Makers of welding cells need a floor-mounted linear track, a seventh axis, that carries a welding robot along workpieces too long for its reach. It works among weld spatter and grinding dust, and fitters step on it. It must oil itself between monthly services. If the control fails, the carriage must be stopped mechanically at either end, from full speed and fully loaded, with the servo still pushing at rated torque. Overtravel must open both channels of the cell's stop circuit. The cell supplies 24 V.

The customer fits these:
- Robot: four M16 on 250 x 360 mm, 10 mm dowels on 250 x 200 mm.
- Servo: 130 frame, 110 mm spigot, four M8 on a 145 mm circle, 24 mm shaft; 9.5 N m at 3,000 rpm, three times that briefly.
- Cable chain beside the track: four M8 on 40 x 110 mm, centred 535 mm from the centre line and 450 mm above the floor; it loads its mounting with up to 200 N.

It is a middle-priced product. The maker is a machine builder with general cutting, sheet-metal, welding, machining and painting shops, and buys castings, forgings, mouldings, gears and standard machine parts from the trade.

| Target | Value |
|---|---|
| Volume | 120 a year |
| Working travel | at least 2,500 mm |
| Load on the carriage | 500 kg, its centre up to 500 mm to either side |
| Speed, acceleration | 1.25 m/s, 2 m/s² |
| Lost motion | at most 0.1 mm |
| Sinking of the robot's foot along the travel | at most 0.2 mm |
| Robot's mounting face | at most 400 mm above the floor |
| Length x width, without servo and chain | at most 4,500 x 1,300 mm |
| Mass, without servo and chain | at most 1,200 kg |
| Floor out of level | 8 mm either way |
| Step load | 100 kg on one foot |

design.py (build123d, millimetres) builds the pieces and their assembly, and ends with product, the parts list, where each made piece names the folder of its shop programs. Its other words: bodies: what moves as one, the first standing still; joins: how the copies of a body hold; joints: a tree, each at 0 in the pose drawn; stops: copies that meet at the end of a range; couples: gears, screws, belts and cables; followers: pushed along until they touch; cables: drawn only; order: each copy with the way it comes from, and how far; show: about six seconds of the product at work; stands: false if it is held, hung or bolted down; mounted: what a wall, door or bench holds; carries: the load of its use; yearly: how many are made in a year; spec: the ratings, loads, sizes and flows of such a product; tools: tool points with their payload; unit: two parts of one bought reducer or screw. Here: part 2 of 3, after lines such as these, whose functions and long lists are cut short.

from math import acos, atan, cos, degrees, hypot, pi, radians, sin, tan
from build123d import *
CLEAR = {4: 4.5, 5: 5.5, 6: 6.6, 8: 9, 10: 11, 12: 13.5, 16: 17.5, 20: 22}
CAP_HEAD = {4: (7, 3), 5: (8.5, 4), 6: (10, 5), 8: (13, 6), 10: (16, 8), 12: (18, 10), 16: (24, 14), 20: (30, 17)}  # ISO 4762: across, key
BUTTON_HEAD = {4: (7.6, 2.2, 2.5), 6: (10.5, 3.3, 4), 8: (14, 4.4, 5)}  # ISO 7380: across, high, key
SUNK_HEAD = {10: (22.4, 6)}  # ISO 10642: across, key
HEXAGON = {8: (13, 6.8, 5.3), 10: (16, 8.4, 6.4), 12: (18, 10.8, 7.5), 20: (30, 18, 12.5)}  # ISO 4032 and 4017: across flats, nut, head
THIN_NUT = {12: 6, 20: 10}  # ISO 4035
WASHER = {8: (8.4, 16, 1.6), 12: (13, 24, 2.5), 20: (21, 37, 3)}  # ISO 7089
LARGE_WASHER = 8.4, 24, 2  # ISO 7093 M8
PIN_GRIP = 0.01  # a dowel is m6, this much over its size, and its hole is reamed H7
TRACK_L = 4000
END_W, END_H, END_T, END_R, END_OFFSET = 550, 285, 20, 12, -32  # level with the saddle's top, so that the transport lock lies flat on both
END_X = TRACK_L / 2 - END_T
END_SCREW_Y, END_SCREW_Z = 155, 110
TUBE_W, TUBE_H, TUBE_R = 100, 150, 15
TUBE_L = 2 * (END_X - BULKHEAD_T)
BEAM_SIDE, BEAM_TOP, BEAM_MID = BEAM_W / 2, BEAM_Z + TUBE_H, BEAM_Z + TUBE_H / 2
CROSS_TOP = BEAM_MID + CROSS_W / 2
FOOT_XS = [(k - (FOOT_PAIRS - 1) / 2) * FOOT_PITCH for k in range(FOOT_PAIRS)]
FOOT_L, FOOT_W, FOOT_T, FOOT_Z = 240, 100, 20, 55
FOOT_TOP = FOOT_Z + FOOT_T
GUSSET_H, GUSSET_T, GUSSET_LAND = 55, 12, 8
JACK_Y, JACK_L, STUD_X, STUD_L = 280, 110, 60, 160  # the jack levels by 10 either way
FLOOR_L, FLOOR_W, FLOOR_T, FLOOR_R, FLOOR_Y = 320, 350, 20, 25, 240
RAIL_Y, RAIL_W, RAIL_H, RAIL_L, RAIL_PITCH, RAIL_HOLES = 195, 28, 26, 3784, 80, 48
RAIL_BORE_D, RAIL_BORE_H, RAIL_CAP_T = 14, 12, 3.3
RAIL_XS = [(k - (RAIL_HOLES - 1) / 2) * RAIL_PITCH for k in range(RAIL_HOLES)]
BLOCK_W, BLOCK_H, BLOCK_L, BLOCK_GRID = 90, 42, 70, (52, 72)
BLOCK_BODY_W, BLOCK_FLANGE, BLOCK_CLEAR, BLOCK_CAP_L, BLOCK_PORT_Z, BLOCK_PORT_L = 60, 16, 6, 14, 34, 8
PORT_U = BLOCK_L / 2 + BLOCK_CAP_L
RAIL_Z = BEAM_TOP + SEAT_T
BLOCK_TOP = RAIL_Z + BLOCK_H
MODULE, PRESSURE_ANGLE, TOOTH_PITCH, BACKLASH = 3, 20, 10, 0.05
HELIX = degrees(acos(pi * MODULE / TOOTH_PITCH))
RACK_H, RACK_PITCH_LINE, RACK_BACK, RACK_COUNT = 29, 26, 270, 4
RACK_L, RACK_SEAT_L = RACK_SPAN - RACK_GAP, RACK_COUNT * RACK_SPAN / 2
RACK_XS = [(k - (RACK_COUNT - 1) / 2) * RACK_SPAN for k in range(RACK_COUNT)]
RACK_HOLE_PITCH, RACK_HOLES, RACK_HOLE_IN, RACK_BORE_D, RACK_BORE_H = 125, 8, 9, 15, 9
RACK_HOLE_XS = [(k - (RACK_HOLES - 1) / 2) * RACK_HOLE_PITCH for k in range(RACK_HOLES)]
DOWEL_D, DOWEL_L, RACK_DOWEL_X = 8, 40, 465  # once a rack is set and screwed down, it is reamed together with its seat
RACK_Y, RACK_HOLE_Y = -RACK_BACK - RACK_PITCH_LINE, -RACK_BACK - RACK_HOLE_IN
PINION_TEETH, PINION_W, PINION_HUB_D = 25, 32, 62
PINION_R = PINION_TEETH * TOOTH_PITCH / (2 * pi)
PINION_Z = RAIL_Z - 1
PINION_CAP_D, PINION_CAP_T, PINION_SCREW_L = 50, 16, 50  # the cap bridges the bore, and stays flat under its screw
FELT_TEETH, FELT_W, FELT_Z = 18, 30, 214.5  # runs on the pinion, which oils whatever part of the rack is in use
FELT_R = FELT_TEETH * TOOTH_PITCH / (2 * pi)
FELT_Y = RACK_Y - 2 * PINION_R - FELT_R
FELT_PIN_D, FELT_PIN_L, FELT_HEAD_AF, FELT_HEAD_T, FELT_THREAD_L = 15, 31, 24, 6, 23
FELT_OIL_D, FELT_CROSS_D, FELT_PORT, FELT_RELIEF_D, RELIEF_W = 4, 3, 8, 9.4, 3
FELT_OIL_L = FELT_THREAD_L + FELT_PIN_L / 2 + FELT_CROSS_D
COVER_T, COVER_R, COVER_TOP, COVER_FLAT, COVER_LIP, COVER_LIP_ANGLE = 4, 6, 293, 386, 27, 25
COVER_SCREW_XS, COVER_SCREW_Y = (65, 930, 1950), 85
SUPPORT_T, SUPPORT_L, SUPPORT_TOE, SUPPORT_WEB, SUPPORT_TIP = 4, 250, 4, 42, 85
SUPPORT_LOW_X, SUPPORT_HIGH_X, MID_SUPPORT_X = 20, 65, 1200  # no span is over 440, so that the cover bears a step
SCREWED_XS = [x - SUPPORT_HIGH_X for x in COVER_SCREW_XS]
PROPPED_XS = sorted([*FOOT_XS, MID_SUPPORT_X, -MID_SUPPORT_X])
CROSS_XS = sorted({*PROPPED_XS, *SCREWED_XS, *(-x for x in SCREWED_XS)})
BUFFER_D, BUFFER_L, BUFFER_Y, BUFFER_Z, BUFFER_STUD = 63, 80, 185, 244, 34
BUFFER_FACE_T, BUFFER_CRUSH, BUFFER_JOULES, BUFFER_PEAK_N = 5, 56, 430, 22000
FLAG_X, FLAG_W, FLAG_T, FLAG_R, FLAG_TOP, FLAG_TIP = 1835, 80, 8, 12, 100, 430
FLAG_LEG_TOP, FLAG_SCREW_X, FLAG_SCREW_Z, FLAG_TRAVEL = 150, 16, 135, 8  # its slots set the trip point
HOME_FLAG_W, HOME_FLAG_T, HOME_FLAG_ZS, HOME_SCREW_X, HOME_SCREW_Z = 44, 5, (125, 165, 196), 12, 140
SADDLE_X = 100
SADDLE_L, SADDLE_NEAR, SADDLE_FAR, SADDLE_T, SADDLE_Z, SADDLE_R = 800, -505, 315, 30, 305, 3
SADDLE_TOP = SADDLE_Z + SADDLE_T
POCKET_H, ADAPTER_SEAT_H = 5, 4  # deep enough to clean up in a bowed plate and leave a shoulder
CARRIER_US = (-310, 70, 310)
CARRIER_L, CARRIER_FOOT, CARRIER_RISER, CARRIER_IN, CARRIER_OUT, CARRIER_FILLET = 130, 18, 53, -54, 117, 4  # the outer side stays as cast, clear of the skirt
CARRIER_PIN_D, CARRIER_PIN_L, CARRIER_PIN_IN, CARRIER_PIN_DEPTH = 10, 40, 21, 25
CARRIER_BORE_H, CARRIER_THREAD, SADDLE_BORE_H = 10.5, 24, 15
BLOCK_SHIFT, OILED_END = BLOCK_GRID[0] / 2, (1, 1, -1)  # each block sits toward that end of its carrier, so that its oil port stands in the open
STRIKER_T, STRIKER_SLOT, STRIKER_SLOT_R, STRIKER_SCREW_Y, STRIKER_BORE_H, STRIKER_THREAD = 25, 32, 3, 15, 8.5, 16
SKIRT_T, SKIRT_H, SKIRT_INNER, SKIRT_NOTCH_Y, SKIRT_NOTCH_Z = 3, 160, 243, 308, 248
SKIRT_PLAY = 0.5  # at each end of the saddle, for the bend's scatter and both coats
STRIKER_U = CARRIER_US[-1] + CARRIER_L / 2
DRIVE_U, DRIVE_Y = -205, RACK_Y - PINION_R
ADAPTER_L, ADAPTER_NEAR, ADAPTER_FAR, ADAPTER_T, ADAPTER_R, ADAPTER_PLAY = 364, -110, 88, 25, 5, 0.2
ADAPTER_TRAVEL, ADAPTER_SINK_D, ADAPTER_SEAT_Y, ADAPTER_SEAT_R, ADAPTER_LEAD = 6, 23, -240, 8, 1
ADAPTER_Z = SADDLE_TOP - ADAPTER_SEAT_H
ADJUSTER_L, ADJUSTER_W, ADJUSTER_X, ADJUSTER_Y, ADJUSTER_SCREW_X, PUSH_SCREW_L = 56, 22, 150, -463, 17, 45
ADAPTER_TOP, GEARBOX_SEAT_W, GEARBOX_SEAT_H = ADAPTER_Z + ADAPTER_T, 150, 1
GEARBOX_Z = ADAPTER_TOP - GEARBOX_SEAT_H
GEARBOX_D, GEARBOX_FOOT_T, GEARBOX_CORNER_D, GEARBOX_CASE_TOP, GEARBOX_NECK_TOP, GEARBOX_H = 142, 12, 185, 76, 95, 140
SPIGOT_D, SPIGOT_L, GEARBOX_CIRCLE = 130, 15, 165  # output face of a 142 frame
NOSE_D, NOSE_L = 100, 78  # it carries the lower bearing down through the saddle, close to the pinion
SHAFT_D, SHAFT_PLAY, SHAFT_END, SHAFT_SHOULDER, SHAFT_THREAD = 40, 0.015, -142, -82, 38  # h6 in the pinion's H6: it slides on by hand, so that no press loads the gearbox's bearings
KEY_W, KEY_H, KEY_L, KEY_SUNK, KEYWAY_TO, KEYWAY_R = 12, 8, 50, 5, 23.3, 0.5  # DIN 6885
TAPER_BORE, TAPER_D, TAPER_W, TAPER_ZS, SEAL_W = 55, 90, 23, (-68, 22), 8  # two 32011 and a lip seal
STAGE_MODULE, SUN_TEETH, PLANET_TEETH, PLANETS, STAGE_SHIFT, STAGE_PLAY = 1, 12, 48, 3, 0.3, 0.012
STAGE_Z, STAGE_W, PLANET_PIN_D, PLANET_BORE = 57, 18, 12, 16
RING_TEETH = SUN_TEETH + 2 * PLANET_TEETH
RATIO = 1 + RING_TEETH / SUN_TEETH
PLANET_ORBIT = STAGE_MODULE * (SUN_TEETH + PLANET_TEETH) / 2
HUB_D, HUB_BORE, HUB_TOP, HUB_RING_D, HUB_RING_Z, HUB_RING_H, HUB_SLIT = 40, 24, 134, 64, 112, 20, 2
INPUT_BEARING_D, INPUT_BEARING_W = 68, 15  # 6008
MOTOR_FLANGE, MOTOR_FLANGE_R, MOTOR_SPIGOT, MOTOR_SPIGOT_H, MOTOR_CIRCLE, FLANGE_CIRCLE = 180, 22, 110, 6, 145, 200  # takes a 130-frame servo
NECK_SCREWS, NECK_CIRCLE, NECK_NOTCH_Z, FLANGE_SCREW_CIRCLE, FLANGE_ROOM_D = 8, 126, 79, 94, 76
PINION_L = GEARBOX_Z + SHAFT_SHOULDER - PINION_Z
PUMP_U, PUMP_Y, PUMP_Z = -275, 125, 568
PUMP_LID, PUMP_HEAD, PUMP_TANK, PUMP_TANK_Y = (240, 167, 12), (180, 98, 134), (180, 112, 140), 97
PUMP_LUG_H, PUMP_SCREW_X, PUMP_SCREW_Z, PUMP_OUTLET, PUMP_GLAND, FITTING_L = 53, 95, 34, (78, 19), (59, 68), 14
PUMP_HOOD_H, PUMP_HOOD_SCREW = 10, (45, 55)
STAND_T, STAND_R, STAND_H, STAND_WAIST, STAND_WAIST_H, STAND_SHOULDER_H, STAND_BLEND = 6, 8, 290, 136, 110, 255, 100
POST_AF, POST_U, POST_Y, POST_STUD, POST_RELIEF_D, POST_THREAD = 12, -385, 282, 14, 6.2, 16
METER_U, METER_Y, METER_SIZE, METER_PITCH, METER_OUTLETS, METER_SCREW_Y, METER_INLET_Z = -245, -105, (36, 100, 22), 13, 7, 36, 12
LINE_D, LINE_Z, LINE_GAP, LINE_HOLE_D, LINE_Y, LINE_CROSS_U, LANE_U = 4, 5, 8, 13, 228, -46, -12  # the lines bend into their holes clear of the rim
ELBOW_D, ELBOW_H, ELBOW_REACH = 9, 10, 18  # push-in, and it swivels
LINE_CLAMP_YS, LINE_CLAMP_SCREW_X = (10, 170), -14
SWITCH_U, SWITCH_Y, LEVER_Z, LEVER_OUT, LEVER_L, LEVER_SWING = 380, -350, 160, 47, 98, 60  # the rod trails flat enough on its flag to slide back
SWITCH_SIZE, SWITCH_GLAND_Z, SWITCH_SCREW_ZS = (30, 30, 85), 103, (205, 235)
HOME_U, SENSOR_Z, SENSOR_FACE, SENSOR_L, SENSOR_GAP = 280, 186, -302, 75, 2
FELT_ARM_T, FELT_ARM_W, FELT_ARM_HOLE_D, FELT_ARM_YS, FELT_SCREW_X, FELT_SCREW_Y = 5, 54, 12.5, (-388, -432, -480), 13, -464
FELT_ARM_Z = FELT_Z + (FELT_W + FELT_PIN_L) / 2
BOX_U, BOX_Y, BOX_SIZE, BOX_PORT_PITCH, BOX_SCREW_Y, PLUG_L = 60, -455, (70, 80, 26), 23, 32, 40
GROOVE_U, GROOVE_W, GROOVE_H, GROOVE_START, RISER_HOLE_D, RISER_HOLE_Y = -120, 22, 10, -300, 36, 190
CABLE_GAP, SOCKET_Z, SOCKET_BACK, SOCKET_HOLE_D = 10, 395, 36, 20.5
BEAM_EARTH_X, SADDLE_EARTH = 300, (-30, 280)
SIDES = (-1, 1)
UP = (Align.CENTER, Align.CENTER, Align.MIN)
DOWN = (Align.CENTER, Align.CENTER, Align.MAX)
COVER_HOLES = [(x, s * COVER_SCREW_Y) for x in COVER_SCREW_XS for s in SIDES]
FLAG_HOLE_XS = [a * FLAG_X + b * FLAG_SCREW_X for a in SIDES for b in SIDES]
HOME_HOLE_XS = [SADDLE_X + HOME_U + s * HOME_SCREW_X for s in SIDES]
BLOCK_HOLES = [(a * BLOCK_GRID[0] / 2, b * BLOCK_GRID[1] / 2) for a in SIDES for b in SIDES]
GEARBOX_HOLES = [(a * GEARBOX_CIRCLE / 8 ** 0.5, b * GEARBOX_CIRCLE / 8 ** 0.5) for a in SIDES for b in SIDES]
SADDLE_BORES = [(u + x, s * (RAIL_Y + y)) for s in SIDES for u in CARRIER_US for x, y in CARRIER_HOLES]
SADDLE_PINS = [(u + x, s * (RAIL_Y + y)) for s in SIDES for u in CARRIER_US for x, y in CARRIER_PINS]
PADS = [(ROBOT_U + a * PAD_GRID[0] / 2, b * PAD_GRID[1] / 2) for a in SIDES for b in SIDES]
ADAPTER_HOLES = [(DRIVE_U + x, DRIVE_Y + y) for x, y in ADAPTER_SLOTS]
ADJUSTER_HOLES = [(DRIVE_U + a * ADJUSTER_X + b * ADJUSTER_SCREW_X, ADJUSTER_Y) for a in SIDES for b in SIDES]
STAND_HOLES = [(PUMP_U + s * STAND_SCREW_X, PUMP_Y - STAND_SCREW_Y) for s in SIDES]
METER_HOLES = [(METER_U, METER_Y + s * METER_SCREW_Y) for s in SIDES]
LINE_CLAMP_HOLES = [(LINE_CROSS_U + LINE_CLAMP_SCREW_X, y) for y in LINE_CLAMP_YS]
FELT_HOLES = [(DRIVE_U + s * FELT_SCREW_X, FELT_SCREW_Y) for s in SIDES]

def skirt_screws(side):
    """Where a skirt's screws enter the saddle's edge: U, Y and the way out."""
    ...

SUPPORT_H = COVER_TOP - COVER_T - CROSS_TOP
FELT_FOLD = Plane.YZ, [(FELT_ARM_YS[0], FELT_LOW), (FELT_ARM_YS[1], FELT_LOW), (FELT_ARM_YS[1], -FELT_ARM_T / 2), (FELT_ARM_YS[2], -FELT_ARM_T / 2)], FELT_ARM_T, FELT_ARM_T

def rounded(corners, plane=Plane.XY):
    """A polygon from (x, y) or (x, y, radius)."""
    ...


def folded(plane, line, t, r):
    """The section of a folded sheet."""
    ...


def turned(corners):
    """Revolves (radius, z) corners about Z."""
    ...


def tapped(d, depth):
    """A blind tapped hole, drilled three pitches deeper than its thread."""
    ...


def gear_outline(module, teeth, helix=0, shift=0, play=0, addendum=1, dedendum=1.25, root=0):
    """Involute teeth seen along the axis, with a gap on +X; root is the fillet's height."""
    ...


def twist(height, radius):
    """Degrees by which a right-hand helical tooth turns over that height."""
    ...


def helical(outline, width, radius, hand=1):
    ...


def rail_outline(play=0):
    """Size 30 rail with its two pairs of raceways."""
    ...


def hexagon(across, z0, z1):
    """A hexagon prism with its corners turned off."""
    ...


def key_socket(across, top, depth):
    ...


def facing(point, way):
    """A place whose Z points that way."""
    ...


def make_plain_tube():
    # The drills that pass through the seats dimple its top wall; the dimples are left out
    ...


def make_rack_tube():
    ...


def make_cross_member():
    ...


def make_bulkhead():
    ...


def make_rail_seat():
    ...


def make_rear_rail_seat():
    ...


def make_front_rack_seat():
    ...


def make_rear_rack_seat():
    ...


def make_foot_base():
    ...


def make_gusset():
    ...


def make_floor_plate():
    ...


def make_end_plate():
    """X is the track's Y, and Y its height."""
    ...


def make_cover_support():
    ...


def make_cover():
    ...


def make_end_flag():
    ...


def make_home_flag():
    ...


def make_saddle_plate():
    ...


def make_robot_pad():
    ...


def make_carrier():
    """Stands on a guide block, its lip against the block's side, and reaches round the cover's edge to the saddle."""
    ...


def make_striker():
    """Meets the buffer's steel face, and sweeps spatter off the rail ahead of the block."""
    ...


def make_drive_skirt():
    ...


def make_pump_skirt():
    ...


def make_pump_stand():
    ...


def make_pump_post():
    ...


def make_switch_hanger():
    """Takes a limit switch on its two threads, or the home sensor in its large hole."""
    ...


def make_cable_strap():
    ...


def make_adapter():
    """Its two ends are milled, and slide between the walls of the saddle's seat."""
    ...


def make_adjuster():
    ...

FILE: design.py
def make_pinion_cap():
    with BuildPart() as cap:
        Cylinder(PINION_CAP_D / 2, PINION_CAP_T, align=UP)
        chamfer(cap.edges().sort_by(Axis.Z)[-1], 1)
        Hole(CLEAR[16] / 2)
    return cap.part


def make_felt_bracket():
    with BuildPart() as bracket:
        extrude(folded(*FELT_FOLD), FELT_ARM_W / 2, both=True)
        with Locations([(s * FELT_SCREW_X, FELT_SCREW_Y) for s in SIDES]):
            Hole(CLEAR[8] / 2)
        with Locations((0, FELT_Y)):
            Hole(FELT_ARM_HOLE_D / 2)
    return bracket.part


def make_felt_pin():
    """Oil comes down its middle and leaves inside the felt. Its shoulder is z = 0."""
    low = -FELT_PIN_L
    with BuildPart() as pin:
        with BuildSketch(Plane.XY.offset(low)):
            RegularPolygon(FELT_HEAD_AF / 2, 6, major_radius=False)
        extrude(amount=-FELT_HEAD_T)
        turned([(0, low), (FELT_PIN_D / 2, low), (FELT_PIN_D / 2, 0), (FELT_RELIEF_D / 2, 0),
                (FELT_RELIEF_D / 2, RELIEF_W), (6, RELIEF_W), (6, FELT_THREAD_L - 1), (5, FELT_THREAD_L), (0, FELT_THREAD_L)])
        with Locations((0, 0, FELT_THREAD_L)):
            tapped(6, FELT_PORT)
            Hole(FELT_OIL_D / 2, FELT_OIL_L)
        with Locations(facing((0, 0, low / 2), (1, 0, 0))):
            Hole(FELT_CROSS_D / 2)
    return pin.part


# ---------------------------------------------------------------- bought: guides, rack, buffers
def make_rail():
    with BuildPart() as rail:
        extrude(rail_outline(), RAIL_L / 2, both=True)
        with Locations([(x, 0, RAIL_H) for x in RAIL_XS]):
            CounterBoreHole(CLEAR[8] / 2, RAIL_BORE_D / 2, RAIL_BORE_H, RAIL_H)
    return rail.part


def make_rail_cap():
    with BuildPart() as cap:
        Cylinder(RAIL_BORE_D / 2 + 0.02, RAIL_CAP_T, align=DOWN)  # its ribs, as they are once driven in
    return cap.part


def make_guide_block():
    """Each end cap holds the ball returns, a seal and a scraper; the one toward +X has the oil port."""
    with BuildPart() as block:
        with Locations((0, 0, BLOCK_CLEAR)):
            Box(2 * PORT_U, BLOCK_BODY_W - 1, BLOCK_H - BLOCK_CLEAR - 1, align=UP)
        chamfer(block.edges().filter_by(Axis.X).group_by(Axis.Z)[-1], 4)
        with Locations((0, 0, BLOCK_H)):
            Box(BLOCK_L, BLOCK_W, BLOCK_FLANGE, align=DOWN)
            Box(BLOCK_L, BLOCK_BODY_W, BLOCK_H - BLOCK_CLEAR, align=DOWN)
        extrude(rail_outline(0.03), BLOCK_L, both=True, mode=Mode.SUBTRACT)
        with Locations([(x, y, BLOCK_H) for x, y in BLOCK_HOLES]):
            Hole(10 / 2, BLOCK_FLANGE)
        with Locations(facing((PORT_U, 0, BLOCK_PORT_Z), (1, 0, 0))):
            Hole(6 / 2, BLOCK_PORT_L)
    return block.part


def make_rack():
    """Left-hand teeth toward -Y; the origin is on the pitch line, below the middle of a gap."""
    slope, lean = tan(radians(PRESSURE_ANGLE)) / cos(radians(HELIX)), RACK_H * tan(radians(HELIX))
    half = lambda y: TOOTH_PITCH / 4 + y * slope
    count = round(RACK_L / TOOTH_PITCH / 2) + 2
    teeth = [((k + 0.5) * TOOTH_PITCH + lean / 2 + side * half(y), y) for k in range(-count, count + 1)
             for side, y in ((-1, 1.25 * MODULE), (-1, -MODULE), (1, -MODULE), (1, 1.25 * MODULE))]
    with BuildPart() as rack:
        extrude(rounded([*teeth, (teeth[-1][0], RACK_PITCH_LINE), (teeth[0][0], RACK_PITCH_LINE)]), hypot(lean, RACK_H), dir=(-lean, 0, RACK_H))
        Box(RACK_L, 4 * RACK_H, 4 * RACK_H, mode=Mode.INTERSECT)
        with Locations((0, RACK_PITCH_LINE - RACK_HOLE_IN, RACK_H)):
            with Locations([(x, 0) for x in RACK_HOLE_XS]):
                CounterBoreHole(CLEAR[8] / 2, RACK_BORE_D / 2, RACK_BORE_H, RACK_H)
            with GridLocations(2 * RACK_DOWEL_X, 0, 2, 1):
                Hole(DOWEL_D / 2, RACK_H)
    return rack.part


def make_pinion():
    """Right-hand teeth; it is sold with the rack."""
    hub, bore, lead = PINION_HUB_D / 2, SHAFT_D / 2, 1
    with BuildPart() as pinion:
        helical(gear_outline(MODULE, PINION_TEETH, HELIX, play=BACKLASH, root=0.36 * MODULE), PINION_W, PINION_R)
        turned([(0, 0), (hub, 0), (hub, PINION_L - lead), (hub - lead, PINION_L), (0, PINION_L)])
        with Locations((0, 0, PINION_L)):
            CounterSinkHole(bore, bore + lead, counter_sink_angle=90)
        with BuildSketch():
            RectangleRounded(KEYWAY_TO, KEY_W, KEYWAY_R, align=(Align.MIN, Align.CENTER))
        extrude(amount=PINION_L, mode=Mode.SUBTRACT)
    return pinion.part


def make_felt_pinion():
    with BuildPart() as wheel:
        helical(gear_outline(MODULE, FELT_TEETH, HELIX, play=BACKLASH), FELT_W, FELT_R, hand=-1)
        Hole(FELT_PIN_D / 2 + 0.1)
    return wheel.part


def make_buffer():
    with BuildPart() as buffer:
        turned([(0, -BUFFER_STUD), (6, -BUFFER_STUD), (6, 0), (BUFFER_D / 2, 0), (BUFFER_D / 2, BUFFER_L), (0, BUFFER_L)])
    return buffer.part


def make_buffer_face():
    """Bonded to the foam, so that the striker, which is slotted for the rail, loads all of it."""
    with BuildPart() as face:
        Cylinder(BUFFER_D / 2, BUFFER_FACE_T, align=UP)
        chamfer(face.edges().sort_by(Axis.Z)[-1], 1)
    return face.part


# ---------------------------------------------------------------- bought: the planetary gearbox, z = 0 on its mounting face
def make_gearbox_foot():
    """Flange, spigot and the nose that holds the lower cup and the seal."""
    with BuildPart() as foot:
        Box(GEARBOX_D, GEARBOX_D, GEARBOX_FOOT_T, align=UP)
        Cylinder(GEARBOX_CORNER_D / 2, GEARBOX_FOOT_T, align=UP, mode=Mode.INTERSECT)
        turned([(0, -NOSE_L), (NOSE_D / 2 - 1, -NOSE_L), (NOSE_D / 2, 1 - NOSE_L), (NOSE_D / 2, -SPIGOT_L),
                (SPIGOT_D / 2 - 1, -SPIGOT_L), (SPIGOT_D / 2 - 0.02, 1 - SPIGOT_L), (SPIGOT_D / 2 - 0.02, 0), (0, 0)])
        with Locations(facing((0, 0, -NOSE_L), (0, 0, -1))):
            CounterBoreHole(TAPER_D / 2 - 4, TAPER_D / 2, NOSE_L + TAPER_ZS[0] + TAPER_W)
        with Locations(GEARBOX_HOLES):
            Hole(10 / 2)
    return foot.part


def make_gearbox_case():
    """Holds the upper cup, and is the ring gear."""
    ring = gear_outline(STAGE_MODULE, RING_TEETH, shift=-STAGE_SHIFT, play=-STAGE_PLAY, addendum=1.25, dedendum=0.9)
    r, cup, room = GEARBOX_D / 2, TAPER_D / 2, STAGE_MODULE * RING_TEETH / 2 + 2
    with BuildPart() as case:
        turned([(cup - 4, GEARBOX_FOOT_T), (r, GEARBOX_FOOT_T), (r, GEARBOX_CASE_TOP - 1), (r - 1, GEARBOX_CASE_TOP), (cup, GEARBOX_CASE_TOP), (cup, STAGE_Z - 1), (room, STAGE_Z - 1),
                (room, TAPER_ZS[1] + TAPER_W), (cup, TAPER_ZS[1] + TAPER_W), (cup, TAPER_ZS[1]), (cup - 4, TAPER_ZS[1])])
        extrude(Pos(0, 0, STAGE_Z - 1) * ring, GEARBOX_CASE_TOP, dir=(0, 0, 1), mode=Mode.SUBTRACT)
    return case.part


def make_gearbox_neck():
    r, seat = GEARBOX_D / 2, GEARBOX_NECK_TOP - INPUT_BEARING_W
    with BuildPart() as neck:
        turned([(30, GEARBOX_CASE_TOP), (r, GEARBOX_CASE_TOP), (r, GEARBOX_NECK_TOP), (INPUT_BEARING_D / 2, GEARBOX_NECK_TOP), (INPUT_BEARING_D / 2, seat), (30, seat)])
        with BuildSketch(Plane.XY.offset(NECK_NOTCH_Z)):
            with PolarLocations(r, NECK_SCREWS, 180 / NECK_SCREWS):
                RectangleRounded(30, 30, 6)
        extrude(amount=9, mode=Mode.SUBTRACT)
    return neck.part


def make_gearbox_screw():
    """The head only; the shank lies inside the unit."""
    with BuildPart() as head:
        Cylinder(CAP_HEAD[8][0] / 2, 8, align=UP)
        key_socket(CAP_HEAD[8][1], 8, 4)
    return head.part


def make_motor_flange():
    with BuildPart() as flange:
        with BuildSketch(Plane.XY.offset(GEARBOX_NECK_TOP)):
            RectangleRounded(MOTOR_FLANGE, MOTOR_FLANGE, MOTOR_FLANGE_R)
        extrude(amount=GEARBOX_H - GEARBOX_NECK_TOP)
        chamfer(flange.edges().group_by(Axis.Z)[0], 5)
        chamfer(flange.edges().group_by(Axis.Z)[-1], 1.5)
        with Locations((0, 0, GEARBOX_H)):
            CounterBoreHole(FLANGE_ROOM_D / 2, MOTOR_SPIGOT / 2, MOTOR_SPIGOT_H)
            with PolarLocations(FLANGE_SCREW_CIRCLE / 2, 4):
                Hole(7, MOTOR_SPIGOT_H + 9)
            with PolarLocations(MOTOR_CIRCLE / 2, 4, 45):
                Hole(8 / 2, 18)
            with PolarLocations(FLANGE_CIRCLE / 2, 4, 45):
                Hole(12 / 2, 24)
        with Locations(facing((MOTOR_FLANGE / 2, HUB_RING_D / 2 - 6, HUB_RING_Z + HUB_RING_H / 2), (1, 0, 0))):  # the key reaches the clamp through here
            Hole(5, MOTOR_FLANGE / 2 - 10)
    return flange.part


def make_gearbox_output():
    """Shaft and planet carrier."""
    r, top = (SHAFT_D - SHAFT_PLAY) / 2, TAPER_ZS[1] + TAPER_W
    with BuildPart() as shaft:
        turned([(0, SHAFT_END), (r - 1, SHAFT_END), (r, SHAFT_END + 1), (r, SHAFT_SHOULDER), (TAPER_BORE / 2, SHAFT_SHOULDER), (TAPER_BORE / 2, top),
                (TAPER_BORE / 2 + 5, top), (PLANET_ORBIT + 12, top + 3), (PLANET_ORBIT + 12, STAGE_Z - 0.5), (0, STAGE_Z - 0.5)])
        with Locations((0, 0, STAGE_Z - 0.5)), PolarLocations(PLANET_ORBIT, PLANETS):
            Cylinder(PLANET_PIN_D / 2, STAGE_W + 1, align=UP)
        extrude(key_outline(), KEY_H, mode=Mode.SUBTRACT)
        with Locations((0, 0, SHAFT_END)):
            Hole(16 / 2, SHAFT_THREAD)
    return shaft.part


def key_outline():
    with BuildSketch(Plane.YZ.offset(SHAFT_D / 2 - KEY_SUNK)) as sketch:
        with Locations((0, (SHAFT_END + SHAFT_SHOULDER) / 2)):
            SlotOverall(KEY_L, KEY_W, rotation=90)
    return sketch.sketch


def make_shaft_key():
    with BuildPart() as key:
        extrude(key_outline(), KEY_H)
        chamfer(key.edges().group_by(Axis.X)[-1], KEYWAY_R)
    return key.part


def make_bearing_cup():
    """32011; the cone's large end is z = 0."""
    with BuildPart() as cup:
        turned([(42.5, 5.5), (TAPER_D / 2, 5.5), (TAPER_D / 2, TAPER_W), (38, TAPER_W)])
    return cup.part


def make_bearing_cone():
    """The inner ring with its rollers, which are drawn as one band."""
    with BuildPart() as cone:
        turned([(TAPER_BORE / 2, 0), (36.5, 0), (36.5, 4), (42.4, 5.7), (38.3, 21.6), (32, 20), (32, TAPER_W), (TAPER_BORE / 2, TAPER_W)])
    return cone.part


def make_shaft_seal():
    r, lip = TAPER_D / 2, TAPER_BORE / 2 + 0.02
    with BuildPart() as seal:
        turned([(lip, 0), (r, 0), (r, SEAL_W), (r - 3, SEAL_W), (r - 3, 2.5), (lip + 2.5, 2.5), (lip + 2.5, SEAL_W - 2), (lip, SEAL_W - 2)])
    return seal.part


def make_planet():
    with BuildPart() as planet:
        extrude(gear_outline(STAGE_MODULE, PLANET_TEETH, shift=-STAGE_SHIFT, play=STAGE_PLAY), STAGE_W, dir=(0, 0, 1))
        Hole(PLANET_BORE / 2)
    return planet.part


def make_needle_cage():
    with BuildPart() as cage:
        Cylinder(PLANET_BORE / 2 - 0.02, STAGE_W, align=UP)
        Hole(PLANET_PIN_D / 2)
    return cage.part


def make_gearbox_input():
    """Sun gear and slit hub for the motor's shaft."""
    low = GEARBOX_NECK_TOP - INPUT_BEARING_W
    with BuildPart() as hub:
        extrude(Pos(0, 0, STAGE_Z) * gear_outline(STAGE_MODULE, SUN_TEETH, shift=STAGE_SHIFT, play=STAGE_PLAY), GEARBOX_CASE_TOP + 1 - STAGE_Z, dir=(0, 0, 1))
        turned([(0, GEARBOX_CASE_TOP + 1), (HUB_D / 2 + 3, GEARBOX_CASE_TOP + 1), (HUB_D / 2 + 3, low), (HUB_D / 2, low), (HUB_D / 2, HUB_TOP), (HUB_BORE / 2 + 1, HUB_TOP),
                (HUB_BORE / 2, HUB_TOP - 1), (HUB_BORE / 2, low + 2), (0, low + 2)])
        with Locations((0, 0, HUB_RING_Z - 8)):
            Box(HUB_SLIT, HUB_D + 2, HUB_TOP, align=UP, mode=Mode.SUBTRACT)
    return hub.part


def make_clamp_ring():
    with BuildPart() as ring:
        with BuildSketch(Plane.XY.offset(HUB_RING_Z)):
            Circle(HUB_RING_D / 2)
            Circle(HUB_D / 2, mode=Mode.SUBTRACT)
            Rectangle(HUB_SLIT, HUB_RING_D, align=(Align.CENTER, Align.MIN), mode=Mode.SUBTRACT)
        extrude(amount=HUB_RING_H)
        with Locations(facing((HUB_RING_D / 2, HUB_RING_D / 2 - 6, HUB_RING_Z + HUB_RING_H / 2), (1, 0, 0))):
            Hole(5.5, HUB_RING_D / 2 - 9)
        with Locations(facing((0, HUB_RING_D / 2 - 6, HUB_RING_Z + HUB_RING_H / 2), (1, 0, 0))):  # its screw, across the slit
            Cylinder(3, 18)
            with Locations((0, 0, 9)):
                Cylinder(5, 6, align=UP)
    return ring.part


def make_input_bearing_outer():
    with BuildPart() as ring:
        Cylinder(INPUT_BEARING_D / 2, INPUT_BEARING_W, align=UP)
        Hole(29.5)
    return ring.part


def make_input_bearing_inner():
    """The inner ring with its balls and seals."""
    with BuildPart() as ring:
        turned([(HUB_D / 2, 0), (24.5, 0), (24.5, 1), (29.48, 1), (29.48, INPUT_BEARING_W - 1), (24.5, INPUT_BEARING_W - 1), (24.5, INPUT_BEARING_W), (HUB_D / 2, INPUT_BEARING_W)])
    return ring.part


# ---------------------------------------------------------------- bought: oil system; the pump's origin is its lid's lower back edge
BACK = (Align.CENTER, Align.MIN, Align.MIN)


def make_pump_head():
    """Lid, mounting lugs and motor housing, with the cable gland and the outlet."""
    with BuildPart() as head:
        Box(*PUMP_LID, align=BACK)
        fillet(head.edges().filter_by(Axis.Z).group_by(Axis.Y)[-1], 6)
        Box(PUMP_LID[0], PUMP_LID[2], PUMP_LUG_H, align=BACK)
        with BuildSketch(Plane.XY.offset(PUMP_LID[2])):
            with Locations((0, PUMP_LID[2] - 2 + PUMP_HEAD[1] / 2)):
                RectangleRounded(*PUMP_HEAD[:2], 8)
        extrude(amount=PUMP_HEAD[2])
        fillet(head.edges().group_by(Axis.Z)[-1], 4)
        with BuildSketch(Plane.XY.offset(PUMP_LID[2] + PUMP_HEAD[2] - PUMP_HOOD_H)):  # the hood's seam
            with Locations((0, PUMP_LID[2] - 2 + PUMP_HEAD[1] / 2)):
                Rectangle(*PUMP_HEAD[:2])
                RectangleRounded(PUMP_HEAD[0] - 2, PUMP_HEAD[1] - 2, 7, mode=Mode.SUBTRACT)
        extrude(amount=1, mode=Mode.SUBTRACT)
        with Locations(facing((PUMP_HEAD[0] / 2, *PUMP_GLAND), (1, 0, 0))):
            Cylinder(8, FITTING_L, align=UP)
        with Locations(PUMP_OUTLET):
            add(hexagon(12, -FITTING_L, 0))
        with Locations(Plane.XZ), Locations([(s * PUMP_SCREW_X, PUMP_SCREW_Z) for s in SIDES]):
            Hole(8 / 2, PUMP_LID[2] + 2)
        with Locations((POST_U - PUMP_U, POST_Y - PUMP_Y)):
            Hole(CLEAR[6] / 2)
    return head.part


def make_pump_tank():
    with BuildPart() as tank:
        with BuildSketch():
            RectangleRounded(*PUMP_TANK[:2], 8)
        extrude(amount=-PUMP_TANK[2])
        fillet(tank.edges().group_by(Axis.Z)[0], 6)
        offset(amount=-3, openings=tank.faces().sort_by(Axis.Z)[-1])
    return tank.part


def make_sight_glass():
    with BuildPart() as glass:
        with BuildSketch():
            RectangleRounded(PUMP_TANK[1] - 30, PUMP_TANK[2] - 36, 3)
        extrude(amount=2)
    return glass.part


def make_pump_knob():
    with BuildPart() as knob:
        turned([(0, 0), (15, 0), (15, 5), (11, 5), (11, 14, 2), (0, 14)])
    return knob.part


def make_hood_screw():
    """The head only; the shank lies inside the unit."""
    with BuildPart() as head:
        turned([(0, 0), (5, 0), (5, 3, 2), (0, 3)])
        key_socket(4, 3, 2)
    return head.part


def make_pump_gauge():
    with BuildPart() as gauge:
        turned([(0, 0), (7, 0), (7, 12), (24, 12, 3), (24, 36, 1), (21, 36), (21, 34), (0, 34)])
    return gauge.part


def make_filler_cap():
    with BuildPart() as cap:
        turned([(0, 0), (22, 0), (22, 14, 3), (0, 14)])
    return cap.part


METER_YS = [(METER_OUTLETS // 2 - k) * METER_PITCH for k in range(METER_OUTLETS)]


def make_distributor():
    length, width, height = METER_SIZE
    with BuildPart() as body:
        Box(length, width, height - 4, align=UP)
        fillet(body.edges().filter_by(Axis.Z), 3)
        with Locations([facing((0, y, height - 5), (1, 0, 0)) for y in METER_YS]):  # a barrel for each metering piston
            Cylinder(5, length - 2)
        with Locations([(0, s * METER_SCREW_Y, height) for s in SIDES]):
            CounterBoreHole(CLEAR[5] / 2, 5, 6)
        with Locations([facing((0, s * width / 2, METER_INLET_Z), (0, s, 0)) for s in SIDES]):  # inlet, and the plug opposite
            Cylinder(6, FITTING_L, align=UP)
    return body.part


def make_outlet_nut():
    with BuildPart() as nut:
        add(hexagon(8, 0, FITTING_L))
        Hole(1)
    return nut.part


def make_oil_fitting():
    """An elbow with its mouth toward +X. It is screwed in on the bench, and the tube is pushed in later by hand."""
    with BuildPart() as fitting:
        add(hexagon(ELBOW_D + 1, 0, 4))
        Cylinder(6 / 2, 6, align=DOWN)
        Cylinder(ELBOW_D / 2, ELBOW_H + ELBOW_D / 2 + 0.5, align=UP)
        with Locations(facing((ELBOW_REACH, 0, ELBOW_H), (1, 0, 0))):
            Cylinder(ELBOW_D / 2 - 0.5, ELBOW_REACH, align=DOWN)
            CounterBoreHole(1, LINE_D / 2, ELBOW_REACH - ELBOW_D / 2, ELBOW_REACH + 0.5)
        with Locations((0, 0, ELBOW_H + 1.5)):
            Cylinder(1.5, 2 * ELBOW_H, align=DOWN, mode=Mode.SUBTRACT)
    return fitting.part


def make_line_clamp():
    with BuildPart() as clamp:
        with Locations((-4, 0)):
            Box(30, 12, 2 * LINE_Z, align=UP)
        fillet(clamp.edges().filter_by(Axis.Y).group_by(Axis.Z)[-1], 1)
        with Locations([facing((s * LINE_GAP / 2, 0, LINE_Z), (0, 1, 0)) for s in SIDES]):
            Hole(LINE_D / 2 + 0.1)
        with Locations((LINE_CLAMP_SCREW_X, 0)):
            Hole(CLEAR[4] / 2)
    return clamp.part


# ---------------------------------------------------------------- bought: electrics
def make_limit_switch():
    """It hangs head down; the origin is on the lever's axis, in its back face."""
    width, depth, height = SWITCH_SIZE
    with BuildPart() as switch:
        with Locations((0, 0, -14)):
            Box(width, depth, height + 14, align=(Align.CENTER, Align.MAX, Align.MIN))
        fillet(switch.edges().filter_by(Axis.Y), 3)
        with Locations((0, -depth / 2, height)):
            Cylinder(8, SWITCH_GLAND_Z - height, align=UP)
        with Locations(Plane.XZ.offset(depth)):
            Cylinder(8, 9.5, align=UP)
            Hole(3.02, 12)
            with Locations([(0, z - LEVER_Z) for z in SWITCH_SCREW_ZS]):
                Hole(CLEAR[5] / 2)
    return switch.part


def make_switch_lever():
    with BuildPart() as lever:
        with Locations(Plane.XZ.offset(LEVER_OUT)):
            Cylinder(8, 14)
            Cylinder(3, LEVER_OUT - SWITCH_SIZE[1] + 11.5, align=DOWN)
        with Locations((0, -LEVER_OUT, 14)):
            Cylinder(2, LEVER_L + 14, align=DOWN)
    return lever.part


def make_home_sensor():
    with BuildPart() as sensor:
        turned([(0, 0), (5, 0), (6, 1), (6, SENSOR_L - 8), (4, SENSOR_L - 8), (4, SENSOR_L), (0, SENSOR_L)])
    return sensor.part


BOX_PORTS = [(-1, 0), (-1, -BOX_PORT_PITCH), (1, BOX_PORT_PITCH / 2), (1, -BOX_PORT_PITCH / 2)]  # pump, rear switch, home, front switch


def make_junction_box():
    length, width, height = BOX_SIZE
    with BuildPart() as box:
        Box(*BOX_SIZE, align=DOWN)
        fillet(box.edges().filter_by(Axis.Z), 4)
        with Locations(facing((-length / 2, BOX_PORT_PITCH, -height / 2), (-1, 0, 0))):
            Cylinder(9, FITTING_L, align=UP)
        with Locations([facing((s * length / 2, y, -height / 2), (s, 0, 0)) for s, y in BOX_PORTS]):
            Hole(12 / 2, 10)
        with Locations([(0, s * BOX_SCREW_Y) for s in SIDES]):
            Hole(CLEAR[5] / 2)
    return box.part


def make_plug():
    with BuildPart() as plug:
        turned([(0, -8), (6, -8), (6, 0), (7.5, 0), (7.5, 12), (6.5, 12), (6.5, PLUG_L - 12), (4, PLUG_L), (0, PLUG_L)])
    return plug.part


def make_socket():
    with BuildPart() as socket:
        turned([(0, -SOCKET_BACK), (7, -SOCKET_BACK), (9, -20), (10, -20), (10, 0), (15, 0), (15, 4), (11.5, 4), (11.5, 24), (9.5, 24), (9.5, 10), (0, 10)])
        with Locations((0, 0, 10)):
            Cylinder(0.75, 8, align=UP)
            with PolarLocations(6.5, 12):
                Cylinder(0.5, 8, align=UP)
            with PolarLocations(3.4, 6):
                Cylinder(0.5, 8, align=UP)
            with Locations((9.5, 0)):  # the key
                Box(2, 2, 14, align=UP)
    return socket.part


def make_grommet():
    r = RISER_HOLE_D / 2
    with BuildPart() as grommet:
        turned([(r - 2, -8), (r, -8), (r + 0.5, -6), (r + 0.5, 0), (r + 3, 0), (r + 3, 2), (r - 2, 2, 1)])
    return grommet.part


def make_cable_clip():
    """Stands on z = 0, its screw at the origin."""
    with BuildPart() as clip:
        with Locations((0, -6)):
            Box(12, 12, 3, align=BACK)
            with Locations((0, 11)):
                Box(12, 12, BOX_SIZE[2] / 2 + 5, align=BACK)
        with Locations(facing((0, 11, BOX_SIZE[2] / 2), (1, 0, 0))):
            Hole(2.7)
        Hole(CLEAR[4] / 2)
    return clip.part


# ---------------------------------------------------------------- bought: fasteners
def cap_screw(d, length):
    across, key = CAP_HEAD[d]
    with BuildPart() as screw:
        turned([(0, -length), (d / 2, -length), (d / 2, 0), (across / 2, 0), (across / 2, 0.9 * d), (across / 2 - 0.1 * d, d), (0, d)])
        key_socket(key, d, 0.55 * d)
    return screw.part


def button_screw(d, length):
    across, high, key = BUTTON_HEAD[d]
    with BuildPart() as screw:
        turned([(0, -length), (d / 2, -length), (d / 2, 0), (across / 2, 0), (across / 2, 0.15 * high), (0.4 * across, 0.75 * high, high / 2), (0.22 * across, high), (0, high)])
        key_socket(key, high, 0.6 * high)
    return screw.part


def sunk_screw(d, length):
    across, key = SUNK_HEAD[d]
    with BuildPart() as screw:
        turned([(0, -length), (d / 2, -length), (d / 2, (d - across) / 2), (across / 2, 0), (0, 0)])
        key_socket(key, 0, 0.4 * d)
    return screw.part

def hex_screw(d, length):
    with BuildPart() as screw:
        add(hexagon(HEXAGON[d][0], 0, HEXAGON[d][2]))
        Cylinder(d / 2, length, align=DOWN)
    return screw.part


def nut(d, thin=False):
    with BuildPart() as body:
        add(hexagon(HEXAGON[d][0], 0, THIN_NUT[d] if thin else HEXAGON[d][1]))
        Hole(d / 2)
    return body.part


def dome_nut():
    with BuildPart() as body:
        add(hexagon(HEXAGON[12][0], 0, 9.6))
        turned([(0, 9), (8.5, 9), (8.5, 24, 8), (0, 24)])
        Hole(12 / 2, 14.4)
    return body.part


def washer(bore, across, thick):
    with BuildPart() as body:
        Cylinder(across / 2, thick, align=UP)
        Hole(bore / 2)
    return body.part


def rod(d, length, align):
    with BuildPart() as body:
        Cylinder(d / 2, length, align=align)
        chamfer(body.edges().filter_by(GeomType.CIRCLE), 0.6)
    return body.part


def make_carrier_pin():
    """ISO 8735: the thread in its top takes a puller."""
    with BuildPart() as pin:
        add(rod(CARRIER_PIN_D + PIN_GRIP, CARRIER_PIN_L, UP))
        with Locations((0, 0, CARRIER_PIN_L)):
            Hole(6 / 2, 10)
    return pin.part


# ---------------------------------------------------------------- places
def half_turn(side):
    return Rot(0, 0, 0 if side > 0 else 180)


def across_track(x, z=0):
    """Stands a flat piece up across the track, its thickness toward +X."""
    return Location(Plane((x, 0, z), x_dir=(0, 1, 0), z_dir=(1, 0, 0)))


def on_saddle(u, y, z, way=(0, 0, 1)):
    return facing((SADDLE_X + u, y, z), way)


def meshed(y, z, radius, hand=1):
    """Turns a helical wheel so that a gap faces +Y: the pinion stands opposite a tooth of the rack, and the felt opposite one of the pinion."""
    return on_saddle(DRIVE_U, y, z) * Rot(0, 0, 90 - hand * twist(RAIL_Z + RACK_H / 2 - z, radius))


BELOW, NEAR, FAR = (0, 0, -1), (0, -1, 0), (0, 1, 0)
FEET = [Pos(x, 0, 0) * half_turn(s) for s in SIDES for x in FOOT_XS]
STUDS = [foot * Pos(s * STUD_X, JACK_Y) for foot in FEET for s in SIDES]
SCREWED = [half_turn(s) * Pos(x, 0, CROSS_TOP) for s in SIDES for x in SCREWED_XS]
SUPPORTS = SCREWED + [Pos(x, 0, CROSS_TOP) * half_turn(-x if x in FOOT_XS else x) for x in PROPPED_XS]
RAIL_PLACES = [Pos(x, s * RAIL_Y, RAIL_Z + RAIL_H) for s in SIDES for x in RAIL_XS]
BUFFERS = [facing((a * END_X, b * BUFFER_Y, BUFFER_Z), (a, 0, 0)) for a in SIDES for b in SIDES]
END_SCREWS = [facing((a * TRACK_L / 2, b * END_SCREW_Y, END_SCREW_Z), (a, 0, 0)) for a in SIDES for b in SIDES]
CARRIERS = [on_saddle(u, s * RAIL_Y, BLOCK_TOP) * half_turn(s) for s in SIDES for u in CARRIER_US]
BLOCKS = [on_saddle(u + end * BLOCK_SHIFT, s * RAIL_Y, RAIL_Z) * half_turn(end) for s in SIDES for u, end in zip(CARRIER_US, OILED_END)]
ELBOWS = [Location(Plane((SADDLE_X + u + end * (BLOCK_SHIFT + PORT_U), s * RAIL_Y, RAIL_Z + BLOCK_PORT_Z), x_dir=(0, s, 0), z_dir=(end, 0, 0)))
          for s in SIDES for u, end in zip(CARRIER_US, OILED_END)]
COVER_SCREWS = [half_turn(s) * Pos(x, y, COVER_TOP) for s in SIDES for x, y in COVER_HOLES]
STRIKERS = [on_saddle(0, b * RAIL_Y, BLOCK_TOP) * half_turn(a) * across_track(STRIKER_U) for a in SIDES for b in SIDES]
GEARBOX = on_saddle(DRIVE_U, DRIVE_Y, GEARBOX_Z)
PINION = meshed(DRIVE_Y, PINION_Z, PINION_R)
OUTPUT = PINION * Pos(0, 0, GEARBOX_Z - PINION_Z)
OUTPUT_ANGLE = 90 - twist(RAIL_Z + RACK_H / 2 - PINION_Z, PINION_R)
PLANET_PLACES = [OUTPUT * Rot(0, 0, 360 * k / PLANETS) * Pos(PLANET_ORBIT, 0, STAGE_Z) for k in range(PLANETS)]
INPUT = GEARBOX * Rot(0, 0, RATIO * OUTPUT_ANGLE + 180 / SUN_TEETH)
TAPERS = [Pos(0, 0, TAPER_ZS[0]), facing((0, 0, TAPER_ZS[1] + TAPER_W), BELOW)]
INPUT_BEARING = GEARBOX * Pos(0, 0, GEARBOX_NECK_TOP - INPUT_BEARING_W)
ADJUSTERS = [on_saddle(DRIVE_U + s * ADJUSTER_X, ADJUSTER_Y, ADAPTER_Z) for s in SIDES]
PUMP = on_saddle(PUMP_U, PUMP_Y, PUMP_Z)
PUMP_SIDE = PUMP_LID[2] - 2 + PUMP_HEAD[1]
METER = on_saddle(METER_U, METER_Y, SADDLE_TOP)
SWITCHES = [on_saddle(s * SWITCH_U, SWITCH_Y, LEVER_Z) for s in SIDES]
EARTHS = [facing((BEAM_EARTH_X, -BEAM_SIDE, BEAM_MID), NEAR), on_saddle(*SADDLE_EARTH, SADDLE_Z, BELOW)]
SOCKET_U = GROOVE_U + CABLE_GAP / 2
WIRE_Z = SADDLE_Z - BOX_SIZE[2] / 2

if __name__ == "__main__":
    cross_member, bulkhead, foot_base, gusset = make_cross_member(), make_bulkhead(), make_foot_base(), make_gusset()
    floor_plate, end_plate, support, cover, end_flag = make_floor_plate(), make_end_plate(), make_cover_support(), make_cover(), make_end_flag()
    rail, rail_cap, rack, buffer, guide_block = make_rail(), make_rail_cap(), make_rack(), make_buffer(), make_guide_block()
    carrier, striker, pad, adjuster, hanger, strap = make_carrier(), make_striker(), make_robot_pad(), make_adjuster(), make_switch_hanger(), make_cable_strap()
    cup, cone, planet, cage, gearbox_screw = make_bearing_cup(), make_bearing_cone(), make_planet(), make_needle_cage(), make_gearbox_screw()
    knob, outlet_nut, fitting, line_clamp = make_pump_knob(), make_outlet_nut(), make_oil_fitting(), make_line_clamp()
    switch, lever, plug, clip = make_limit_switch(), make_switch_lever(), make_plug(), make_cable_clip()
    m4x10, m4x16, m5x25, m5x35 = cap_screw(4, 10), cap_screw(4, 16), cap_screw(5, 25), cap_screw(5, 35)
    m6x12, m6x16, m8x12 = cap_screw(6, 12), cap_screw(6, 16), cap_screw(8, 12)
    m8x16, m8x20, m8x25, m8x30, m8x35 = cap_screw(8, 16), cap_screw(8, 20), cap_screw(8, 25), cap_screw(8, 30), cap_screw(8, 35)
    m10x20, m10x25, m10x30, m12x45, m20x45 = cap_screw(10, 20), cap_screw(10, 25), cap_screw(10, 30), cap_screw(12, 45), cap_screw(20, 45)
    button4, button6, button8, jack, push_screw = button_screw(4, 8), button_screw(6, 12), button_screw(8, 20), hex_screw(20, JACK_L), hex_screw(10, PUSH_SCREW_L)
    nut10, nut20, thin12, thin20, dome, washer12, washer20 = nut(10), nut(20), nut(12, True), nut(20, True), dome_nut(), washer(*WASHER[12]), washer(*WASHER[20])
    nut8, washer8, sunk10, stud, dowel = nut(8), washer(*WASHER[8]), sunk_screw(10, 35), rod(20, STUD_L, DOWN), rod(DOWEL_D + PIN_GRIP, DOWEL_L, UP)
    buffer_face, carrier_pin, cover_washer = make_buffer_face(), make_carrier_pin(), washer(*LARGE_WASHER)
    assembly = Compound(children=[
        Pos(0, TUBE_W / 2 - BEAM_SIDE, BEAM_MID) * make_rack_tube(),  # Rack tube-1
        Pos(0, BEAM_SIDE - TUBE_W / 2, BEAM_MID) * make_plain_tube(),  # Plain tube-1
        *[Pos(x, 0, BEAM_MID) * cross_member for x in CROSS_XS],  # Cross member
        *[half_turn(s) * across_track(TUBE_L / 2, BEAM_MID) * bulkhead for s in SIDES],  # Bulkhead
        Pos(0, 0, BEAM_TOP) * make_rail_seat(),  # Rail seat-1
        Pos(0, 0, BEAM_TOP) * make_rear_rail_seat(),  # Rear rail seat-1
        Pos(0, 0, BEAM_TOP) * make_front_rack_seat(),  # Front rack seat-1
        Pos(0, 0, BEAM_TOP) * make_rear_rack_seat(),  # Rear rack seat-1
        *[foot * Pos(0, BEAM_SIDE, FOOT_Z) * foot_base for foot in FEET],  # Foot base
        *[foot * Pos(0, BEAM_SIDE) * across_track(x, FOOT_TOP) * gusset for foot in FEET for x in (-FOOT_L / 2, FOOT_L / 2 - GUSSET_T)],  # Gusset
        *[foot * Pos(0, FLOOR_Y) * floor_plate for foot in FEET],  # Floor plate
        *[place * Pos(0, 0, STUD_L) * stud for place in STUDS],  # Foot stud
        *[place * facing((0, 0, FOOT_Z - WASHER[20][2]), BELOW) * nut20 for place in STUDS],  # Lower stud nut
        *[place * facing((0, 0, FOOT_Z), BELOW) * washer20 for place in STUDS],  # Lower stud washer
        *[place * Pos(0, 0, FOOT_TOP) * washer20 for place in STUDS],  # Stud washer
        *[place * Pos(0, 0, FOOT_TOP + WASHER[20][2]) * nut20 for place in STUDS],  # Stud nut
        *[place * Pos(0, 0, FOOT_TOP + WASHER[20][2] + HEXAGON[20][1]) * thin20 for place in STUDS],  # Stud lock nut
        *[foot * Pos(0, JACK_Y, FLOOR_T + JACK_L) * jack for foot in FEET],  # Jack screw
        *[foot * Pos(0, JACK_Y, FOOT_TOP) * nut20 for foot in FEET],  # Jack nut
        *[Pos(0, s * RAIL_Y, RAIL_Z) * rail for s in SIDES],  # Rail
        *[place * Pos(0, 0, -RAIL_BORE_H) * m8x25 for place in RAIL_PLACES],  # Rail screw
        *[place * rail_cap for place in RAIL_PLACES],  # Rail cap
        *[Pos(x, RACK_Y, RAIL_Z) * rack for x in RACK_XS],  # Rack
        *[Pos(x + dx, RACK_HOLE_Y, RAIL_Z + RACK_H - RACK_BORE_H) * m8x30 for x in RACK_XS for dx in RACK_HOLE_XS],  # Rack screw
        *[Pos(x + s * RACK_DOWEL_X, RACK_HOLE_Y, RAIL_Z + RACK_H - DOWEL_L) * dowel for x in RACK_XS for s in SIDES],  # Rack dowel
        *[place * support for place in SUPPORTS],  # Cover support
        *[place * facing((SUPPORT_HIGH_X, s * COVER_SCREW_Y, SUPPORT_H - SUPPORT_T), BELOW) * nut8 for place in SCREWED for s in SIDES],  # Support nut
        *[place * Pos(SUPPORT_LOW_X, s * COVER_SCREW_Y, SUPPORT_T) * m8x16 for place in SUPPORTS for s in SIDES],  # Support screw
        *[half_turn(s) * Pos(0, 0, COVER_TOP - COVER_T) * cover for s in SIDES],  # Cover
        *[place * cover_washer for place in COVER_SCREWS],  # Cover washer
        *[place * Pos(0, 0, LARGE_WASHER[2]) * button8 for place in COVER_SCREWS],  # Cover screw
        *[across_track(x) * end_plate for x in (-TRACK_L / 2, END_X)],  # End plate
        *[place * washer20 for place in END_SCREWS],  # End washer
        *[place * Pos(0, 0, WASHER[20][2]) * m20x45 for place in END_SCREWS],  # End screw
        *[place * Rot(180, 0, 0) * buffer for place in BUFFERS],  # Buffer
        *[place * Rot(180, 0, 0) * Pos(0, 0, BUFFER_L) * buffer_face for place in BUFFERS],  # Buffer face
        *[place * Pos(0, 0, END_T) * washer12 for place in BUFFERS],  # Buffer washer
        *[place * Pos(0, 0, END_T + WASHER[12][2]) * dome for place in BUFFERS],  # Buffer nut
        *[Pos(s * FLAG_X, -BEAM_SIDE) * end_flag for s in SIDES],  # End flag
        *[facing((x, -BEAM_SIDE - FLAG_T, FLAG_SCREW_Z), NEAR) * m8x20 for x in FLAG_HOLE_XS],  # Flag screw
        Pos(SADDLE_X + HOME_U, -BEAM_SIDE) * make_home_flag(),  # Home flag-1
        *[facing((x, -BEAM_SIDE - HOME_FLAG_T, HOME_SCREW_Z), NEAR) * m6x16 for x in HOME_HOLE_XS],  # Home flag screw
        *[place * guide_block for place in BLOCKS],  # Guide block
        *[place * fitting for place in ELBOWS],  # Block fitting
        *[place * carrier for place in CARRIERS],  # Carrier
        *[place * Pos(x, y, BLOCK_H + CARRIER_FOOT - CARRIER_BORE_H) * m10x20 for place in BLOCKS for x, y in BLOCK_HOLES],  # Block screw
        *[place * striker for place in STRIKERS],  # Striker
        *[place * Pos(s * STRIKER_SCREW_Y, CARRIER_FOOT / 2, STRIKER_T - STRIKER_BORE_H) * m8x30 for place in STRIKERS for s in SIDES],  # Striker screw
        on_saddle(0, 0, SADDLE_Z) * make_saddle_plate(),  # Saddle plate-1
        *[on_saddle(u, y, SADDLE_TOP) * half_turn(y) * pad for u, y in PADS],  # Robot pad
        *[on_saddle(u, y, SADDLE_TOP - SADDLE_BORE_H) * m10x30 for u, y in SADDLE_BORES],  # Saddle screw
        *[on_saddle(u, y, SADDLE_Z + POCKET_H - CARRIER_PIN_IN) * carrier_pin for u, y in SADDLE_PINS],  # Carrier pin
        on_saddle(0, 0, SADDLE_TOP) * make_drive_skirt(),  # Drive skirt-1
        on_saddle(0, 0, SADDLE_TOP) * make_pump_skirt(),  # Pump skirt-1
        *[on_saddle(u, y, SADDLE_Z + SADDLE_T / 2, way) * Pos(0, 0, SKIRT_T + abs(way[0]) * SKIRT_PLAY) * button6 for s in SIDES for u, y, way in skirt_screws(s)],  # Skirt screw
        on_saddle(DRIVE_U, DRIVE_Y, ADAPTER_Z) * make_adapter(),  # Adapter-1
        *[on_saddle(u, y, ADAPTER_TOP) * washer12 for u, y in ADAPTER_HOLES],  # Adapter washer
        *[on_saddle(u, y, ADAPTER_TOP + WASHER[12][2]) * m12x45 for u, y in ADAPTER_HOLES],  # Adapter screw
        *[place * adjuster for place in ADJUSTERS],  # Adjuster
        *[on_saddle(u, y, ADAPTER_Z + ADJUSTER_W) * m8x35 for u, y in ADJUSTER_HOLES],  # Adjuster screw
        *[place * facing((0, DRIVE_Y + ADAPTER_NEAR - PUSH_SCREW_L - ADJUSTER_Y, ADJUSTER_W / 2), NEAR) * push_screw for place in ADJUSTERS],  # Push screw
        *[place * facing((0, -ADJUSTER_W / 2, ADJUSTER_W / 2), NEAR) * nut10 for place in ADJUSTERS],  # Push nut
        GEARBOX * make_gearbox_foot(),  # Gearbox foot-1
        GEARBOX * make_gearbox_case(),  # Gearbox case-1
        GEARBOX * make_gearbox_neck(),  # Gearbox neck-1
        GEARBOX * make_motor_flange(),  # Motor flange-1
        *[GEARBOX * Rot(0, 0, (k + 0.5) * 360 / NECK_SCREWS) * Pos(NECK_CIRCLE / 2, 0, NECK_NOTCH_Z) * gearbox_screw for k in range(NECK_SCREWS)],  # Gearbox screw
        *[GEARBOX * Rot(0, 0, 90 * k) * Pos(FLANGE_SCREW_CIRCLE / 2, 0, GEARBOX_H - MOTOR_SPIGOT_H - 9) * gearbox_screw for k in range(4)],  # Gearbox screw
        *[GEARBOX * place * cup for place in TAPERS],  # Bearing cup
        *[OUTPUT * place * cone for place in TAPERS],  # Bearing cone
        GEARBOX * Pos(0, 0, -NOSE_L) * make_shaft_seal(),  # Shaft seal-1
        OUTPUT * make_gearbox_output(),  # Gearbox output-1
        OUTPUT * make_shaft_key(),  # Shaft key-1
        *[place * cage for place in PLANET_PLACES],  # Needle cage
        *[place * Rot(0, 0, -OUTPUT_ANGLE * RING_TEETH / PLANET_TEETH) * planet for place in PLANET_PLACES],  # Planet
        INPUT * make_gearbox_input(),  # Gearbox input-1
        INPUT * make_clamp_ring(),  # Clamp ring-1
        INPUT_BEARING * make_input_bearing_outer(),  # Input bearing outer-1
        INPUT_BEARING * make_input_bearing_inner(),  # Input bearing inner-1
        *[on_saddle(DRIVE_U + x, DRIVE_Y + y, ADAPTER_Z + (ADAPTER_SINK_D - SUNK_HEAD[10][0]) / 2, BELOW) * sunk10 for x, y in GEARBOX_HOLES],  # Gearbox bolt
        PINION * make_pinion(),  # Pinion-1
        PINION * facing((0, 0, 0), BELOW) * make_pinion_cap(),  # Pinion cap-1
        PINION * facing((0, 0, -PINION_CAP_T), BELOW) * cap_screw(16, PINION_SCREW_L),  # Pinion screw-1
        on_saddle(DRIVE_U, 0, SADDLE_Z) * make_felt_bracket(),  # Felt bracket-1
        on_saddle(DRIVE_U, FELT_Y, FELT_ARM_Z) * make_felt_pin(),  # Felt pin-1
        meshed(FELT_Y, FELT_Z, FELT_R, hand=-1) * make_felt_pinion(),  # Felt pinion-1
        on_saddle(DRIVE_U, FELT_Y, FELT_ARM_Z + FELT_ARM_T) * nut(12),  # Felt nut-1
        Pos(SADDLE_X + DRIVE_U, FELT_Y, FELT_ARM_Z + FELT_THREAD_L) * fitting,  # Felt fitting-1
        *[on_saddle(u, y, SADDLE_Z - FELT_ARM_T, BELOW) * m8x16 for u, y in FELT_HOLES],  # Felt screw
        on_saddle(PUMP_U, PUMP_Y, SADDLE_TOP) * make_pump_stand(),  # Pump stand-1
        *[on_saddle(u, y, SADDLE_TOP + STAND_T) * m8x20 for u, y in STAND_HOLES],  # Stand screw
        on_saddle(POST_U, POST_Y, SADDLE_TOP) * make_pump_post(),  # Pump post-1
        PUMP * make_pump_head(),  # Pump head-1
        PUMP * Pos(0, PUMP_TANK_Y) * make_pump_tank(),  # Pump tank-1
        PUMP * Pos(0, PUMP_TANK_Y) * half_turn(-1) * across_track(PUMP_TANK[0] / 2, -PUMP_TANK[2] / 2) * make_sight_glass(),  # Sight glass-1
        PUMP * facing((-PUMP_HEAD[0] / 2, PUMP_SIDE - 22, 102), (-1, 0, 0)) * knob,  # Pump knob-1
        PUMP * facing((PUMP_HEAD[0] / 2, PUMP_SIDE / 2, 108), (1, 0, 0)) * knob,  # Pump knob-2
        PUMP * Pos(*PUMP_HOOD_SCREW, PUMP_LID[2] + PUMP_HEAD[2]) * make_hood_screw(),  # Hood screw-1
        PUMP * facing((0, PUMP_SIDE, 85), FAR) * make_pump_gauge(),  # Pump gauge-1
        PUMP * Pos(60, PUMP_SIDE + 26, PUMP_LID[2]) * make_filler_cap(),  # Filler cap-1
        *[PUMP * facing((s * PUMP_SCREW_X, -STAND_T, PUMP_SCREW_Z), NEAR) * m8x16 for s in SIDES],  # Pump screw
        on_saddle(POST_U, POST_Y, PUMP_Z + PUMP_LID[2]) * cap_screw(6, 25),  # Post screw-1
        METER * make_distributor(),  # Distributor-1
        *[METER * facing((METER_SIZE[0] / 2, y, LINE_Z), (1, 0, 0)) * outlet_nut for y in METER_YS],  # Outlet nut
        *[on_saddle(u, y, SADDLE_TOP + METER_SIZE[2] - 6) * m5x25 for u, y in METER_HOLES],  # Distributor screw
        *[on_saddle(LINE_CROSS_U, y, SADDLE_TOP) * line_clamp for y in LINE_CLAMP_YS],  # Line clamp
        *[on_saddle(u, y, SADDLE_TOP + 2 * LINE_Z) * m4x16 for u, y in LINE_CLAMP_HOLES],  # Line clamp screw
